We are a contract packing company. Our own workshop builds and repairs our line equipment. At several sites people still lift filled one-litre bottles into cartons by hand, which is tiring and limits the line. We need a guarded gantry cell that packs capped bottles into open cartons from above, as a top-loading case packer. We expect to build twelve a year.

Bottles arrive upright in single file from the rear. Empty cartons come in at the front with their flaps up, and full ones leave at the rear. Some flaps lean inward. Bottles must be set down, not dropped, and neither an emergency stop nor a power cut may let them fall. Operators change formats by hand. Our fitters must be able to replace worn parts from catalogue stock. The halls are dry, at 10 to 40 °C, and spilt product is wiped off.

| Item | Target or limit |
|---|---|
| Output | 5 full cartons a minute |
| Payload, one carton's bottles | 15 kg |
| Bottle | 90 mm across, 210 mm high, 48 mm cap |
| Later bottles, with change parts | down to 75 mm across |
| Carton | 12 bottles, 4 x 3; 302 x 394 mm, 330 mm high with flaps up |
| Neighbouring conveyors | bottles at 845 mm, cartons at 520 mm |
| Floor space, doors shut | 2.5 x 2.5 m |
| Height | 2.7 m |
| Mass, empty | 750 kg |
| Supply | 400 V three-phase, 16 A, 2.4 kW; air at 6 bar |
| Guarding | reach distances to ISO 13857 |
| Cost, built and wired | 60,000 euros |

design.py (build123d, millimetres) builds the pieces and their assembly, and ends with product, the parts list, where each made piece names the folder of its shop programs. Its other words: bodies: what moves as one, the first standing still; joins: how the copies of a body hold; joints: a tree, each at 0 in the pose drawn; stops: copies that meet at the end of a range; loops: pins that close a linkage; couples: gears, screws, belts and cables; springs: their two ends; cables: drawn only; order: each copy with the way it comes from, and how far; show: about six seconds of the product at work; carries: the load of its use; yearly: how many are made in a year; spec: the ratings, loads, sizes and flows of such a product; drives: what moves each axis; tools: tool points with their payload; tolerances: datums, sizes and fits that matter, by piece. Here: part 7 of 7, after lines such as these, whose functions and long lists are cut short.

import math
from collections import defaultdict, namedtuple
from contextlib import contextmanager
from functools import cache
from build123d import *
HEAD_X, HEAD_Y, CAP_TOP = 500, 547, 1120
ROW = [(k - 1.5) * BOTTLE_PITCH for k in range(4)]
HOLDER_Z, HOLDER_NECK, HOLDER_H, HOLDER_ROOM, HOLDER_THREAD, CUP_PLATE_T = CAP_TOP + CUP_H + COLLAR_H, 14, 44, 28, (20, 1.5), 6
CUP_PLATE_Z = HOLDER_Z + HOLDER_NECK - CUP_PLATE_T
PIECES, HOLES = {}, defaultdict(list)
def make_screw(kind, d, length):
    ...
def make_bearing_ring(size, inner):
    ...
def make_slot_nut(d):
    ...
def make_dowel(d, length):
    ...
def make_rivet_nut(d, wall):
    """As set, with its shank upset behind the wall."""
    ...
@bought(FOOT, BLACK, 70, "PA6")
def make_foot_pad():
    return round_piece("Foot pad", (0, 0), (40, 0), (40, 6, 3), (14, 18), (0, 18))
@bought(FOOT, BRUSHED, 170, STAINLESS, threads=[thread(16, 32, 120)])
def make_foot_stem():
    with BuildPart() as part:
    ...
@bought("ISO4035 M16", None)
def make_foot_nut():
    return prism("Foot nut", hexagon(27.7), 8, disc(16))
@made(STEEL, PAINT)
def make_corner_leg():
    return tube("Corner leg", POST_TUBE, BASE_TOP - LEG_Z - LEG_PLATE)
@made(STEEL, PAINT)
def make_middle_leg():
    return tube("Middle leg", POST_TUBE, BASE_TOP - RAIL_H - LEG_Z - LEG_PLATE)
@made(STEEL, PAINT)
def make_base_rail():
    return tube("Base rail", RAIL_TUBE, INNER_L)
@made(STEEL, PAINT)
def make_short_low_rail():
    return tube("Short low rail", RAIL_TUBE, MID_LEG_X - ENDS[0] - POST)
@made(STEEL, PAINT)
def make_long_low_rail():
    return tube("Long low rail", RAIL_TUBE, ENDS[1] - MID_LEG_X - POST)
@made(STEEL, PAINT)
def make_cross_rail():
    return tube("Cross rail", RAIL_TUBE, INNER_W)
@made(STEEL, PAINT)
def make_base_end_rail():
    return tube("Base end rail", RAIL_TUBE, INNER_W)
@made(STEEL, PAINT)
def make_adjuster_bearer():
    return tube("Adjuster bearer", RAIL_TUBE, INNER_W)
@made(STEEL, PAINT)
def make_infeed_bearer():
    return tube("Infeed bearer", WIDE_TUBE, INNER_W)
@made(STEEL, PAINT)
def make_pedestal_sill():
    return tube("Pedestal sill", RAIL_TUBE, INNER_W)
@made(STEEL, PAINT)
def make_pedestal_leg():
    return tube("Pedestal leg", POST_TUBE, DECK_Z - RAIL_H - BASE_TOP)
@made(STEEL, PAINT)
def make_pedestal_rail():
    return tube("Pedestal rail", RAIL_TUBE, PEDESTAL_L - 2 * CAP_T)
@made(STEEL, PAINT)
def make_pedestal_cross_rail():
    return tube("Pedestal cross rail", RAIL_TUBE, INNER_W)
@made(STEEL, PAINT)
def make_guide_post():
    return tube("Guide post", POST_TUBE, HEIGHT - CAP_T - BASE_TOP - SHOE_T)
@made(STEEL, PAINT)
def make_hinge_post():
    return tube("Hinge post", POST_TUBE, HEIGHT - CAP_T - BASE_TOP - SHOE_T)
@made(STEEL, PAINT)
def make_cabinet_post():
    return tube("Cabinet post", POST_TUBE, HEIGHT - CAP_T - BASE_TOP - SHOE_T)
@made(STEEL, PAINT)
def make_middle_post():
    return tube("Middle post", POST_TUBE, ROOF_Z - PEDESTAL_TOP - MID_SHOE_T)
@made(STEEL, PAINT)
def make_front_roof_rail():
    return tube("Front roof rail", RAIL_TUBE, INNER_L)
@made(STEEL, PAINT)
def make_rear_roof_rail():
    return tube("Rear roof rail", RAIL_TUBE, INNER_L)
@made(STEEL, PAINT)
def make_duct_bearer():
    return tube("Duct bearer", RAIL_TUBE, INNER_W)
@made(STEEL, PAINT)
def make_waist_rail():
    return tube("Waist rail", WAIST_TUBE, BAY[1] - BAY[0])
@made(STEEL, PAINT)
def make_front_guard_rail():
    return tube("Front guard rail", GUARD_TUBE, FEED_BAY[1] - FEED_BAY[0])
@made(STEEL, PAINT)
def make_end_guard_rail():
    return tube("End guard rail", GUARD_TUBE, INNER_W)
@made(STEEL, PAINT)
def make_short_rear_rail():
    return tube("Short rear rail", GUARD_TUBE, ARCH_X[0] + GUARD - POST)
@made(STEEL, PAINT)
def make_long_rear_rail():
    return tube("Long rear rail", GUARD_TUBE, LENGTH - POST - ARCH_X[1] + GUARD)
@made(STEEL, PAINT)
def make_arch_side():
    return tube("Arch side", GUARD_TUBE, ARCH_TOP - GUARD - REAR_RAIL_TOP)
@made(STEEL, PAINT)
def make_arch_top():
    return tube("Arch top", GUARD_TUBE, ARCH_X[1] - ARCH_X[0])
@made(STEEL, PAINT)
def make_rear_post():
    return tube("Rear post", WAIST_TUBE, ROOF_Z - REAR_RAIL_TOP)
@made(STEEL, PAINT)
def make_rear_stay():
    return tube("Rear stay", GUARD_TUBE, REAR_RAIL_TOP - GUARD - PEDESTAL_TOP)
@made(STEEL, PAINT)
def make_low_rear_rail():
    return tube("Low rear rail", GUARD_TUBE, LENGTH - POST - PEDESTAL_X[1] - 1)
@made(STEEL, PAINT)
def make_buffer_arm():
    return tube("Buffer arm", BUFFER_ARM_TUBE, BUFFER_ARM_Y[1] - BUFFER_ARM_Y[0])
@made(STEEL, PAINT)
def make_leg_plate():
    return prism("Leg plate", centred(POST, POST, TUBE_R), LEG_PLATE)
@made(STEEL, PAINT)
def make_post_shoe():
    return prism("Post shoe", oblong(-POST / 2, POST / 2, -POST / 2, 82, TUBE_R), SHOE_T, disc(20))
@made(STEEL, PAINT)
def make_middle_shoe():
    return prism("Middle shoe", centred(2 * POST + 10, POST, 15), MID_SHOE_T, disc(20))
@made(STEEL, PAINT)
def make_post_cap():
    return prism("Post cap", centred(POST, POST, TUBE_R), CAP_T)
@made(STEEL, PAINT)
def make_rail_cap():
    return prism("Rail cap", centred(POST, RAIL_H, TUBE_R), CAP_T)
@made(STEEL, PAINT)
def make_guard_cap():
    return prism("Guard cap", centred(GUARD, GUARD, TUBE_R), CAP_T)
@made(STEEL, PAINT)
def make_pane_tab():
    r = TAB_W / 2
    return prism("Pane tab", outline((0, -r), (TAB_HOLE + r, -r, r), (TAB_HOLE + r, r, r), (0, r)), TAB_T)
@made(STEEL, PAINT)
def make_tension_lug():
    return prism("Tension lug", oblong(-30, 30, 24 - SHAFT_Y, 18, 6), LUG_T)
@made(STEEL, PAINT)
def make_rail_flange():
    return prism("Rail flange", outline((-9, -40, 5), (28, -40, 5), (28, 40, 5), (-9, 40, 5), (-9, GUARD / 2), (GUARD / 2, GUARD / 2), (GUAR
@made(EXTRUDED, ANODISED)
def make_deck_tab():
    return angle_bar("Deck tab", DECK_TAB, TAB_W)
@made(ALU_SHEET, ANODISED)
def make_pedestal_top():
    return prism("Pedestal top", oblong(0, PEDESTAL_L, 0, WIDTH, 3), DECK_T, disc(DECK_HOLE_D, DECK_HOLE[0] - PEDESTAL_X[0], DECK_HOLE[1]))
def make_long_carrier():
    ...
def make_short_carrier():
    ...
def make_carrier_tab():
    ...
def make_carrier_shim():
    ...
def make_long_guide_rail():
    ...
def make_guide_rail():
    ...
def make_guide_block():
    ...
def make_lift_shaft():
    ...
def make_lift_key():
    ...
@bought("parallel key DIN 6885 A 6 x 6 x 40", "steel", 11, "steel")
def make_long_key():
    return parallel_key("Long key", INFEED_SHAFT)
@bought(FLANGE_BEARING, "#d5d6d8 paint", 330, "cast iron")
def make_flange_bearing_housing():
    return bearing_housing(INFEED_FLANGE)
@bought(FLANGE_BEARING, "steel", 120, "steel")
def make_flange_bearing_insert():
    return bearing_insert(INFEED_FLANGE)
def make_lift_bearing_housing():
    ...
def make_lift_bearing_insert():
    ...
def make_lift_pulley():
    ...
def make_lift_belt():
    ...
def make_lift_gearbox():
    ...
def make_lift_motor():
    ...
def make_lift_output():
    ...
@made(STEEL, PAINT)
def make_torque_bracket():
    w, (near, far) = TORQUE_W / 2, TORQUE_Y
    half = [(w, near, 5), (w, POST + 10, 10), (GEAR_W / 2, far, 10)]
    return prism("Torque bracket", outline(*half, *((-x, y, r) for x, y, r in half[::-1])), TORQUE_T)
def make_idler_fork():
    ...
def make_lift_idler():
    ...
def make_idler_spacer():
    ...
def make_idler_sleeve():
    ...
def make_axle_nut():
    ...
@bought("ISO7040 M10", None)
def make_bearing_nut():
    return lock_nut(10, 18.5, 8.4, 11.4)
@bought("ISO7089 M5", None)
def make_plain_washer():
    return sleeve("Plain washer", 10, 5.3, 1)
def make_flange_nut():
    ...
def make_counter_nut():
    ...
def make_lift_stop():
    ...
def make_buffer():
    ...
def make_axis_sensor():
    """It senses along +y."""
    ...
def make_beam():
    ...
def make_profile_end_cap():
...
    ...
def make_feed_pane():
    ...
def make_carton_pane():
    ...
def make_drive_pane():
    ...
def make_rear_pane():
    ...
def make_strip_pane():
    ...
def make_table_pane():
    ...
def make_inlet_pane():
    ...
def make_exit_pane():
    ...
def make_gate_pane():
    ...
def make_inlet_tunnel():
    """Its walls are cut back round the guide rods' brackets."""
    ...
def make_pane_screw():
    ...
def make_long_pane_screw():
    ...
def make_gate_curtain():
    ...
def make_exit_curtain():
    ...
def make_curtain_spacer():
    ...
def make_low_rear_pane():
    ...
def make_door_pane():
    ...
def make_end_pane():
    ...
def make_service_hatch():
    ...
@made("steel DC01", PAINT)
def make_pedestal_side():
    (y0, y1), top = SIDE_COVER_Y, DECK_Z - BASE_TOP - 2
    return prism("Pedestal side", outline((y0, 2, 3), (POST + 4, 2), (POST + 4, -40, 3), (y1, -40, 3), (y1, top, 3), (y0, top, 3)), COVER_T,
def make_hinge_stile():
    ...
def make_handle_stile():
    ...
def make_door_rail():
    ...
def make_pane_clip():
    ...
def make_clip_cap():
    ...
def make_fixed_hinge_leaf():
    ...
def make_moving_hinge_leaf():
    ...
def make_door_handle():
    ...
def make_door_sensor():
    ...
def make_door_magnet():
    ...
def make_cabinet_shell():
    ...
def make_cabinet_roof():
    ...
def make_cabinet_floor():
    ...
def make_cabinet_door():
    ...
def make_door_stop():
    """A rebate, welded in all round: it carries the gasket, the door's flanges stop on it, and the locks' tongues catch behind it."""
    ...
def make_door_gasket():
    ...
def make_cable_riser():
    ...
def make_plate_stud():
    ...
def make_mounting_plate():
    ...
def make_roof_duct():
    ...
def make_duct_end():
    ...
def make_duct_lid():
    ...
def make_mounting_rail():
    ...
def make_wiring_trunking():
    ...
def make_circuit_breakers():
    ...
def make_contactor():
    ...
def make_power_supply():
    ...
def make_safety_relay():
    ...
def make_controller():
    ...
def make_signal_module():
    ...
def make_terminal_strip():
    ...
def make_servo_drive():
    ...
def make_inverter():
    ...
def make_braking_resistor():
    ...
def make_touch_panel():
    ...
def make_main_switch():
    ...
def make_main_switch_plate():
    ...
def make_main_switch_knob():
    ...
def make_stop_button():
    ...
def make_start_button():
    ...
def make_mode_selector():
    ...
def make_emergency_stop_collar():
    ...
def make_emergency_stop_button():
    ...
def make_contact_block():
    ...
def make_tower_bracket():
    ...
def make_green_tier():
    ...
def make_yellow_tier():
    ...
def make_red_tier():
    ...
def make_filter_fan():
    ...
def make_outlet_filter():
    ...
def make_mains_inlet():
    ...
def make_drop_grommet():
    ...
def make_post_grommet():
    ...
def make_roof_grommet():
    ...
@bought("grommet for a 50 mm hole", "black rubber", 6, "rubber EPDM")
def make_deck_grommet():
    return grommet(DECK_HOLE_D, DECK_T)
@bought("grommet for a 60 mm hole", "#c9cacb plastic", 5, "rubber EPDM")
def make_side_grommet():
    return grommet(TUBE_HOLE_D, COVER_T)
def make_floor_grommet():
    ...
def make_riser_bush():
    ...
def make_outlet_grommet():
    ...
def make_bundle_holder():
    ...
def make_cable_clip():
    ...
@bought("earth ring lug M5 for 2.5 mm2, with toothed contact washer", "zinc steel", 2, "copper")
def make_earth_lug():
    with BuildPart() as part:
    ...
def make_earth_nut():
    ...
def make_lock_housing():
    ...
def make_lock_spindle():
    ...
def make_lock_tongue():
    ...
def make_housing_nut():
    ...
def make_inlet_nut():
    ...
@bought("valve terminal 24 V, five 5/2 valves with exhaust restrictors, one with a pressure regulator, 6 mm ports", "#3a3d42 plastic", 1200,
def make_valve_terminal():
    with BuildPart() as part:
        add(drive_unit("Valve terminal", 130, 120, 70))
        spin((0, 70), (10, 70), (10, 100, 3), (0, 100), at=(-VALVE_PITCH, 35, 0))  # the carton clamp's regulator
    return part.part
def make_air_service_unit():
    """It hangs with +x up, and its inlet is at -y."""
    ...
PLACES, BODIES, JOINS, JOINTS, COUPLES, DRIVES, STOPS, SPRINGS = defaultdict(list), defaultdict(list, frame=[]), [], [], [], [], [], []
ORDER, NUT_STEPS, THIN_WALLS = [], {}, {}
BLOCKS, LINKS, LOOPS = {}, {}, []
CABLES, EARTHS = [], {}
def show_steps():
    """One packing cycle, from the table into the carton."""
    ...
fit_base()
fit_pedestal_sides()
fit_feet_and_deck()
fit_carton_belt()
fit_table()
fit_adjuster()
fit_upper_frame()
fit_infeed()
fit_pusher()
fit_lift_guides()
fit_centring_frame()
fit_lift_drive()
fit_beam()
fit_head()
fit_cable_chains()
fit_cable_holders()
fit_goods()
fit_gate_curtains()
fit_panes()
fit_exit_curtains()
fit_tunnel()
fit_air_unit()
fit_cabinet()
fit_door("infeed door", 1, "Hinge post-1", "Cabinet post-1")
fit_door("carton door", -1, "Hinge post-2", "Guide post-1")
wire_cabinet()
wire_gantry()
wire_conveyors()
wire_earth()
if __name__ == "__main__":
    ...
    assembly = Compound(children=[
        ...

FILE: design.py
        *[at * make_screw("Cap", 6, 30) for at in PLACES["Cap screw M6x30"]],  # Cap screw M6x30
        *[at * make_tripod_tube() for at in PLACES["Tripod tube"]],  # Tripod tube
        *[at * make_screw("Cap", 8, 35) for at in PLACES["Cap screw M8x35"]],  # Cap screw M8x35
        *[at * make_tripod() for at in PLACES["Tripod"]],  # Tripod
        *[at * make_tripod_foot() for at in PLACES["Tripod foot"]],  # Tripod foot
        *[at * make_infeed_post() for at in PLACES["Infeed post"]],  # Infeed post
        *[at * make_tube_collar() for at in PLACES["Tube collar"]],  # Tube collar
        *[at * make_screw("Cap", 6, 35) for at in PLACES["Cap screw M6x35"]],  # Cap screw M6x35
        *[at * make_shelf_flange() for at in PLACES["Shelf flange"]],  # Shelf flange
        *[at * make_pusher_shelf() for at in PLACES["Pusher shelf"]],  # Pusher shelf
        *[at * make_pusher_riser() for at in PLACES["Pusher riser"]],  # Pusher riser
        *[at * make_screw("Button", 6, 10) for at in PLACES["Button screw M6x10"]],  # Button screw M6x10
        *[at * make_pusher_cylinder() for at in PLACES["Pusher cylinder"]],  # Pusher cylinder
        *[at * make_pusher_yoke() for at in PLACES["Pusher yoke"]],  # Pusher yoke
        *[at * make_pusher_bar() for at in PLACES["Pusher bar"]],  # Pusher bar
        *[at * make_dowel(6, 20) for at in PLACES["Dowel 6x20"]],  # Dowel 6x20
        *[at * make_pusher_plate() for at in PLACES["Pusher plate"]],  # Pusher plate
        *[at * make_pusher_rib() for at in PLACES["Pusher rib"]],  # Pusher rib
        *[at * make_long_carrier() for at in PLACES["Long carrier"]],  # Long carrier
        *[at * make_carrier_tab() for at in PLACES["Carrier tab"]],  # Carrier tab
        *[at * make_guide_block() for at in PLACES["Guide block"]],  # Guide block
        *[at * make_long_guide_rail() for at in PLACES["Long guide rail"]],  # Long guide rail
        *[at * make_screw("Cap", 5, 16) for at in PLACES["Cap screw M5x16"]],  # Cap screw M5x16
        *[at * make_lift_stop() for at in PLACES["Lift stop"]],  # Lift stop
        *[at * make_screw("Cap", 6, 80) for at in PLACES["Cap screw M6x80"]],  # Cap screw M6x80
        *[at * make_buffer() for at in PLACES["Buffer"]],  # Buffer
        *[at * make_carrier_shim() for at in PLACES["Carrier shim"]],  # Carrier shim
        *[at * make_short_carrier() for at in PLACES["Short carrier"]],  # Short carrier
        *[at * make_guide_rail() for at in PLACES["Guide rail"]],  # Guide rail
        *[at * make_axis_sensor() for at in PLACES["Axis sensor"]],  # Axis sensor
        *[at * make_screw("Cap", 4, 22) for at in PLACES["Cap screw M4x22"]],  # Cap screw M4x22
        *[at * make_rivet_nut(6, 3) for at in PLACES["Rivet nut M6x3"]],  # Rivet nut M6x3
        *[at * make_tube_plug() for at in PLACES["Tube plug"]],  # Tube plug
        *[at * make_reference_bracket() for at in PLACES["Reference bracket"]],  # Reference bracket
        *[at * make_centring_arm() for at in PLACES["Centring arm"]],  # Centring arm
        *[at * make_profile_end_cap() for at in PLACES["Profile end cap"]],  # Profile end cap
        *[at * make_centring_plate() for at in PLACES["Centring plate"]],  # Centring plate
        *[at * make_screw("Cap", 8, 16) for at in PLACES["Cap screw M8x16"]],  # Cap screw M8x16
        *[at * make_slot_nut(8) for at in PLACES["Slot nut M8"]],  # Slot nut M8
        *[at * make_screw("Cap", 6, 22) for at in PLACES["Cap screw M6x22"]],  # Cap screw M6x22
        *[at * make_slot_nut(6) for at in PLACES["Slot nut M6"]],  # Slot nut M6
        *[at * make_frame_pin() for at in PLACES["Frame pin"]],  # Frame pin
        *[at * make_centring_frame() for at in PLACES["Centring frame"]],  # Centring frame
        *[at * make_long_leaf() for at in PLACES["Long leaf"]],  # Long leaf
        *[at * make_short_leaf() for at in PLACES["Short leaf"]],  # Short leaf
        *[at * make_lift_shaft() for at in PLACES["Lift shaft"]],  # Lift shaft
        *[at * make_lift_key() for at in PLACES["Lift key"]],  # Lift key
        *[at * make_lift_gearbox() for at in PLACES["Lift gearbox"]],  # Lift gearbox
        *[at * make_lift_motor() for at in PLACES["Lift motor"]],  # Lift motor
        *[at * make_lift_output() for at in PLACES["Lift output"]],  # Lift output
        *[at * make_lift_pulley() for at in PLACES["Lift pulley"]],  # Lift pulley
        *[at * make_lift_bearing_housing() for at in PLACES["Lift bearing housing"]],  # Lift bearing housing
        *[at * make_lift_bearing_insert() for at in PLACES["Lift bearing insert"]],  # Lift bearing insert
        *[at * make_screw("Cap", 10, 25) for at in PLACES["Cap screw M10x25"]],  # Cap screw M10x25
        *[at * make_idler_fork() for at in PLACES["Idler fork"]],  # Idler fork
        *[at * make_screw("Hex", 8, 60) for at in PLACES["Hex screw M8x60"]],  # Hex screw M8x60
        *[at * make_counter_nut() for at in PLACES["Counter nut"]],  # Counter nut
        *[at * make_lift_idler() for at in PLACES["Lift idler"]],  # Lift idler
        *[at * make_bearing_ring("6201", True) for at in PLACES["Bearing 6201 inner ring"]],  # Bearing 6201 inner ring
        *[at * make_bearing_ring("6201", False) for at in PLACES["Bearing 6201 outer ring"]],  # Bearing 6201 outer ring
        *[at * make_idler_sleeve() for at in PLACES["Idler sleeve"]],  # Idler sleeve
        *[at * make_idler_spacer() for at in PLACES["Idler spacer"]],  # Idler spacer
        *[at * make_screw("Cap", 12, 85) for at in PLACES["Cap screw M12x85"]],  # Cap screw M12x85
        *[at * make_axle_nut() for at in PLACES["Axle nut"]],  # Axle nut
        *[at * make_flange_nut() for at in PLACES["Flange nut"]],  # Flange nut
        *[at * make_beam() for at in PLACES["Beam"]],  # Beam
        *[at * make_screw("Cap", 5, 20) for at in PLACES["Cap screw M5x20"]],  # Cap screw M5x20
        *[at * make_slot_nut(5) for at in PLACES["Slot nut M5"]],  # Slot nut M5
        *[at * make_travel_stop() for at in PLACES["Travel stop"]],  # Travel stop
        *[at * make_slot_nut(4) for at in PLACES["Slot nut M4"]],  # Slot nut M4
        *[at * make_cable_clip() for at in PLACES["Cable clip"]],  # Cable clip
        *[at * make_marker_plate() for at in PLACES["Marker plate"]],  # Marker plate
        *[at * make_motor_plate() for at in PLACES["Motor plate"]],  # Motor plate
        *[at * make_screw("Cap", 8, 20) for at in PLACES["Cap screw M8x20"]],  # Cap screw M8x20
        *[at * make_travel_gearbox() for at in PLACES["Travel gearbox"]],  # Travel gearbox
        *[at * make_travel_motor() for at in PLACES["Travel motor"]],  # Travel motor
        *[at * make_travel_output() for at in PLACES["Travel output"]],  # Travel output
        *[at * make_travel_pulley() for at in PLACES["Travel pulley"]],  # Travel pulley
        *[at * make_chain_bar() for at in PLACES["Chain bar"]],  # Chain bar
        *[at * make_idler_plate() for at in PLACES["Idler plate"]],  # Idler plate
        *[at * make_idler_axle() for at in PLACES["Idler axle"]],  # Idler axle
        *[at * make_travel_idler() for at in PLACES["Travel idler"]],  # Travel idler
        *[at * make_bearing_ring("6001", True) for at in PLACES["Bearing 6001 inner ring"]],  # Bearing 6001 inner ring
        *[at * make_bearing_ring("6001", False) for at in PLACES["Bearing 6001 outer ring"]],  # Bearing 6001 outer ring
        *[at * make_travel_sleeve() for at in PLACES["Travel sleeve"]],  # Travel sleeve
        *[at * make_arm() for at in PLACES["Arm"]],  # Arm
        *[at * make_carriage_plate() for at in PLACES["Carriage plate"]],  # Carriage plate
        *[at * make_limit_flag() for at in PLACES["Limit flag"]],  # Limit flag
        *[at * make_column() for at in PLACES["Column"]],  # Column
        *[at * make_column_gusset() for at in PLACES["Column gusset"]],  # Column gusset
        *[at * make_ejector() for at in PLACES["Ejector"]],  # Ejector
        *[at * make_screw("Cap", 5, 30) for at in PLACES["Cap screw M5x30"]],  # Cap screw M5x30
        *[at * make_chain_shelf() for at in PLACES["Chain shelf"]],  # Chain shelf
        *[at * make_head_flange() for at in PLACES["Head flange"]],  # Head flange
        *[at * make_tie_plate() for at in PLACES["Tie plate"]],  # Tie plate
        *[at * make_travel_belt() for at in PLACES["Travel belt"]],  # Travel belt
        *[at * make_travel_belt_clamp() for at in PLACES["Travel belt clamp"]],  # Travel belt clamp
        *[at * make_lift_bracket() for at in PLACES["Lift bracket"]],  # Lift bracket
        *[at * make_lift_belt() for at in PLACES["Lift belt"]],  # Lift belt
        *[at * make_lift_belt_clamp() for at in PLACES["Lift belt clamp"]],  # Lift belt clamp
        *[at * make_float_plate() for at in PLACES["Float plate"]],  # Float plate
        *[at * make_float_pin() for at in PLACES["Float pin"]],  # Float pin
        *[at * make_screw("Cap", 6, 12) for at in PLACES["Cap screw M6x12"]],  # Cap screw M6x12
        *[at * make_float_spring() for at in PLACES["Float spring"]],  # Float spring
        *[at * make_cup_plate() for at in PLACES["Cup plate"]],  # Cup plate
        *[at * make_cup_holder() for at in PLACES["Cup holder"]],  # Cup holder
        *[at * make_centring_bell() for at in PLACES["Centring bell"]],  # Centring bell
        *[at * make_cup_spring() for at in PLACES["Cup spring"]],  # Cup spring
        *[at * make_cup_stem() for at in PLACES["Cup stem"]],  # Cup stem
        *[at * make_cup_elbow() for at in PLACES["Cup elbow"]],  # Cup elbow
        *[at * make_suction_cup() for at in PLACES["Suction cup"]],  # Suction cup
        *[at * make_head_pillar() for at in PLACES["Head pillar"]],  # Head pillar
        *[at * make_head_plate() for at in PLACES["Head plate"]],  # Head plate
        *[at * make_vacuum_manifold() for at in PLACES["Vacuum manifold"]],  # Vacuum manifold
        *[at * make_flow_valve() for at in PLACES["Flow valve"]],  # Flow valve
        *[at * make_hanger_screw() for at in PLACES["Hanger screw"]],  # Hanger screw
        *[at * make_chain_bracket() for at in PLACES["Chain bracket"]],  # Chain bracket
        *[at * make_chain_hanger() for at in PLACES["Chain hanger"]],  # Chain hanger
        *[at * make_lift_chain_anchor() for at in PLACES["Lift chain anchor"]],  # Lift chain anchor
        *[at * make_lift_chain_link() for at in PLACES["Lift chain link"]],  # Lift chain link
        *[at * make_lift_chain_end() for at in PLACES["Lift chain end"]],  # Lift chain end
        *[at * make_travel_chain_anchor() for at in PLACES["Travel chain anchor"]],  # Travel chain anchor
        *[at * make_travel_chain_link() for at in PLACES["Travel chain link"]],  # Travel chain link
        *[at * make_travel_chain_end() for at in PLACES["Travel chain end"]],  # Travel chain end
        *[at * make_anchor_spacer() for at in PLACES["Anchor spacer"]],  # Anchor spacer
        *[at * make_rivet_nut(5, 4) for at in PLACES["Rivet nut M5x4"]],  # Rivet nut M5x4
        *[at * make_bundle_holder() for at in PLACES["Bundle holder"]],  # Bundle holder
        *[at * make_bottle() for at in PLACES["Bottle"]],  # Bottle
        *[at * make_bottle_cap() for at in PLACES["Bottle cap"]],  # Bottle cap
        *[at * make_carton() for at in PLACES["Carton"]],  # Carton
        *[at * make_curtain_spacer() for at in PLACES["Curtain spacer"]],  # Curtain spacer
        *[at * make_gate_curtain() for at in PLACES["Gate curtain"]],  # Gate curtain
        *[at * make_screw("Cap", 4, 40) for at in PLACES["Cap screw M4x40"]],  # Cap screw M4x40
        *[at * make_rivet_nut(4, 2.5) for at in PLACES["Rivet nut M4x2.5"]],  # Rivet nut M4x2.5
        *[at * make_service_hatch() for at in PLACES["Service hatch"]],  # Service hatch
        *[at * make_gantry_pane() for at in PLACES["Gantry pane"]],  # Gantry pane
        *[at * make_pane_screw() for at in PLACES["Pane screw"]],  # Pane screw
        *[at * make_feed_pane() for at in PLACES["Feed pane"]],  # Feed pane
        *[at * make_carton_pane() for at in PLACES["Carton pane"]],  # Carton pane
        *[at * make_drive_pane() for at in PLACES["Drive pane"]],  # Drive pane
        *[at * make_rear_pane() for at in PLACES["Rear pane"]],  # Rear pane
        *[at * make_strip_pane() for at in PLACES["Strip pane"]],  # Strip pane
        *[at * make_exit_pane() for at in PLACES["Exit pane"]],  # Exit pane
        *[at * make_table_pane() for at in PLACES["Table pane"]],  # Table pane
        *[at * make_inlet_pane() for at in PLACES["Inlet pane"]],  # Inlet pane
        *[at * make_gate_pane() for at in PLACES["Gate pane"]],  # Gate pane
        *[at * make_low_rear_pane() for at in PLACES["Low rear pane"]],  # Low rear pane
        *[at * make_end_pane() for at in PLACES["End pane"]],  # End pane
        *[at * make_long_pane_screw() for at in PLACES["Long pane screw"]],  # Long pane screw
        *[at * make_exit_curtain() for at in PLACES["Exit curtain"]],  # Exit curtain
        *[at * make_screw("Cap", 4, 30) for at in PLACES["Cap screw M4x30"]],  # Cap screw M4x30
        *[at * make_inlet_tunnel() for at in PLACES["Inlet tunnel"]],  # Inlet tunnel
        *[at * make_air_service_unit() for at in PLACES["Air service unit"]],  # Air service unit
        *[at * make_cabinet_shell() for at in PLACES["Cabinet shell"]],  # Cabinet shell
        *[at * make_plate_stud() for at in PLACES["Plate stud"]],  # Plate stud
        *[at * make_door_stop() for at in PLACES["Door stop"]],  # Door stop
        *[at * make_cabinet_roof() for at in PLACES["Cabinet roof"]],  # Cabinet roof
        *[at * make_cabinet_floor() for at in PLACES["Cabinet floor"]],  # Cabinet floor
        *[at * make_cable_riser() for at in PLACES["Cable riser"]],  # Cable riser
        *[at * make_floor_grommet() for at in PLACES["Floor grommet"]],  # Floor grommet
        *[at * make_riser_bush() for at in PLACES["Riser bush"]],  # Riser bush
        *[at * make_mains_inlet() for at in PLACES["Mains inlet"]],  # Mains inlet
        *[at * make_inlet_nut() for at in PLACES["Inlet nut"]],  # Inlet nut
        *[at * make_screw("Button", 6, 12) for at in PLACES["Button screw M6x12"]],  # Button screw M6x12
        *[at * make_post_grommet() for at in PLACES["Post grommet"]],  # Post grommet
        *[at * make_touch_panel() for at in PLACES["Touch panel"]],  # Touch panel
        *[at * make_screw("Button", 4, 6) for at in PLACES["Button screw M4x6"]],  # Button screw M4x6
        *[at * make_main_switch() for at in PLACES["Main switch"]],  # Main switch
        *[at * make_main_switch_plate() for at in PLACES["Main switch plate"]],  # Main switch plate
        *[at * make_main_switch_knob() for at in PLACES["Main switch knob"]],  # Main switch knob
        *[at * make_tower_bracket() for at in PLACES["Tower bracket"]],  # Tower bracket
        *[at * make_green_tier() for at in PLACES["Green tier"]],  # Green tier
        *[at * make_yellow_tier() for at in PLACES["Yellow tier"]],  # Yellow tier
        *[at * make_red_tier() for at in PLACES["Red tier"]],  # Red tier
        *[at * make_stop_button() for at in PLACES["Stop button"]],  # Stop button
        *[at * make_contact_block() for at in PLACES["Contact block"]],  # Contact block
        *[at * make_start_button() for at in PLACES["Start button"]],  # Start button
        *[at * make_mode_selector() for at in PLACES["Mode selector"]],  # Mode selector
        *[at * make_emergency_stop_collar() for at in PLACES["Emergency stop collar"]],  # Emergency stop collar
        *[at * make_emergency_stop_button() for at in PLACES["Emergency stop button"]],  # Emergency stop button
        *[at * make_mounting_plate() for at in PLACES["Mounting plate"]],  # Mounting plate
        *[at * make_mounting_rail() for at in PLACES["Mounting rail"]],  # Mounting rail
        *[at * make_circuit_breakers() for at in PLACES["Circuit breakers"]],  # Circuit breakers
        *[at * make_contactor() for at in PLACES["Contactor"]],  # Contactor
        *[at * make_power_supply() for at in PLACES["Power supply"]],  # Power supply
        *[at * make_safety_relay() for at in PLACES["Safety relay"]],  # Safety relay
        *[at * make_controller() for at in PLACES["Controller"]],  # Controller

        *[at * make_signal_module() for at in PLACES["Signal module"]],  # Signal module
        *[at * make_terminal_strip() for at in PLACES["Terminal strip"]],  # Terminal strip
        *[at * make_wiring_trunking() for at in PLACES["Wiring trunking"]],  # Wiring trunking
        *[at * make_inverter() for at in PLACES["Inverter"]],  # Inverter
        *[at * make_servo_drive() for at in PLACES["Servo drive"]],  # Servo drive
        *[at * make_braking_resistor() for at in PLACES["Braking resistor"]],  # Braking resistor
        *[at * make_door_gasket() for at in PLACES["Door gasket"]],  # Door gasket
        *[at * make_cabinet_door() for at in PLACES["Cabinet door"]],  # Cabinet door
        *[at * make_fixed_hinge_leaf() for at in PLACES["Fixed hinge leaf"]],  # Fixed hinge leaf
        *[at * make_moving_hinge_leaf() for at in PLACES["Moving hinge leaf"]],  # Moving hinge leaf
        *[at * make_earth_nut() for at in PLACES["Earth nut"]],  # Earth nut
        *[at * make_lock_housing() for at in PLACES["Lock housing"]],  # Lock housing
        *[at * make_lock_spindle() for at in PLACES["Lock spindle"]],  # Lock spindle
        *[at * make_housing_nut() for at in PLACES["Housing nut"]],  # Housing nut
        *[at * make_lock_tongue() for at in PLACES["Lock tongue"]],  # Lock tongue
        *[at * make_filter_fan() for at in PLACES["Filter fan"]],  # Filter fan
        *[at * make_screw("Button", 4, 16) for at in PLACES["Button screw M4x16"]],  # Button screw M4x16
        *[at * make_rivet_nut(4, 2) for at in PLACES["Rivet nut M4x2"]],  # Rivet nut M4x2
        *[at * make_outlet_filter() for at in PLACES["Outlet filter"]],  # Outlet filter
        *[at * make_roof_duct() for at in PLACES["Roof duct"]],  # Roof duct
        *[at * make_duct_end() for at in PLACES["Duct end"]],  # Duct end
        *[at * make_outlet_grommet() for at in PLACES["Outlet grommet"]],  # Outlet grommet
        *[at * make_drop_grommet() for at in PLACES["Drop grommet"]],  # Drop grommet
        *[at * make_roof_grommet() for at in PLACES["Roof grommet"]],  # Roof grommet
        *[at * make_duct_lid() for at in PLACES["Duct lid"]],  # Duct lid
        *[at * make_screw("Button", 4, 12) for at in PLACES["Button screw M4x12"]],  # Button screw M4x12
        *[at * make_door_sensor() for at in PLACES["Door sensor"]],  # Door sensor
        *[at * make_hinge_stile() for at in PLACES["Hinge stile"]],  # Hinge stile
        *[at * make_door_rail() for at in PLACES["Door rail"]],  # Door rail
        *[at * make_handle_stile() for at in PLACES["Handle stile"]],  # Handle stile
        *[at * make_pane_clip() for at in PLACES["Pane clip"]],  # Pane clip
        *[at * make_door_pane() for at in PLACES["Door pane"]],  # Door pane
        *[at * make_clip_cap() for at in PLACES["Clip cap"]],  # Clip cap
        *[at * make_screw("Button", 5, 25) for at in PLACES["Button screw M5x25"]],  # Button screw M5x25
        *[at * make_door_handle() for at in PLACES["Door handle"]],  # Door handle
        *[at * make_door_magnet() for at in PLACES["Door magnet"]],  # Door magnet
    ])

product = {
    "name": "Bottle handling gantry cell",
    "yearly": 12,

    "pieces": PIECES,
    "bodies": BODIES,
    "joins": JOINS,
    "joints": JOINTS,
    "stops": STOPS,
    "loops": LOOPS,
    "couples": COUPLES,
    "springs": SPRINGS,
    "drives": DRIVES,
    "tools": [{"on": "Cup plate-1", "at": [HEAD_X, HEAD_Y, CUP_PLATE_Z], "payload_kg": 15}],
    # Supply rails
    #   400 V 3~ 16 A: mains inlet, main switch, breakers, then two safety contactors in series to the five drives; 5 x 2.5 mm2.
    #   Earth: from the inlet to the terminal strips, and from there one 2.5 mm2 wire each to cabinet, its door, mounting plate, roof duct,
    #   upper frame, base, beam and the three conveyors. Each motor has an earth core in its cable.
    #   24 V 10 A: power supply, to controller, signal modules, safety relays, light curtains, touch panel, tower, fan, valves,
    #   the control side of all five drives and the lift brake; 7.5 A in all.
    #   6 bar air: G1/4 inlet on the service unit, outside at the rear, then through its soft-start and dump valve to the valve terminal.
    #   The two ejectors branch off before the dump valve and are fed through both cable chains, so the vacuum stays on in a stop.
    # Motors
    #   Lift, 1.1 kW, 2.6 A, 7.8 A peak, with brake and encoder: servo drive 2; hybrid cable of 11 mm through the roof duct.
    #   Travel, 400 W, 1.2 A, 3.6 A peak, with encoder: servo drive 1; hybrid cable of 10 mm through the roof duct and the lift chain.
    #   Carton belt and collating belt, 0.6 A each, and infeed, 0.8 A: inverters 1 to 3; 4 x 1.5 mm2 down the riser.
    # Inputs and outputs
    #   Two lift limits, two travel limits, the lift and travel references, the collision sensor and the ejectors' valves and vacuum sensors: signal module 2, through the roof duct.
    #   Start, stop, mode selector, tower and fan: terminal strip 2 and signal module 2. Touch panel and drives: the controller's fieldbus.
    #   Emergency stop and both door sensors: safety relay 1, two channels each, reset by the start button.
    #   The light curtains: safety relay 2, by terminal strip 1 and the riser; its contacts lie in the two channels of relay 1.
    #   Relay 1 lets the drives brake, then takes the torque off all five, so that the lift's brake drops, opens both contactors and dumps the cylinders' air.
    "cables": CABLES,
    "spec": {"grams": 570000, "volts": 400, "watts": 2400,
             "flows": [{"of": "air", "bar": 0.85, "in": [HEAD_X, HEAD_Y + ROW[0], CAP_TOP + 4], "out": [HEAD_X + 18, HEAD_Y + ROW[0], HOLDER_Z + HOLDER_H + 11], "bore": 2}]},
    "carries": [{"on": ["Cup plate-1"], "newtons": 150}, {"on": ["Carton bed-1"], "newtons": 150}, {"on": ["Table bed-1"], "newtons": 250}],
    "tolerances": {"together": [["Arm", "Carriage plate"], ["Column", "Head flange"]]},
    "order": ORDER,
    "show": show_steps(),
}
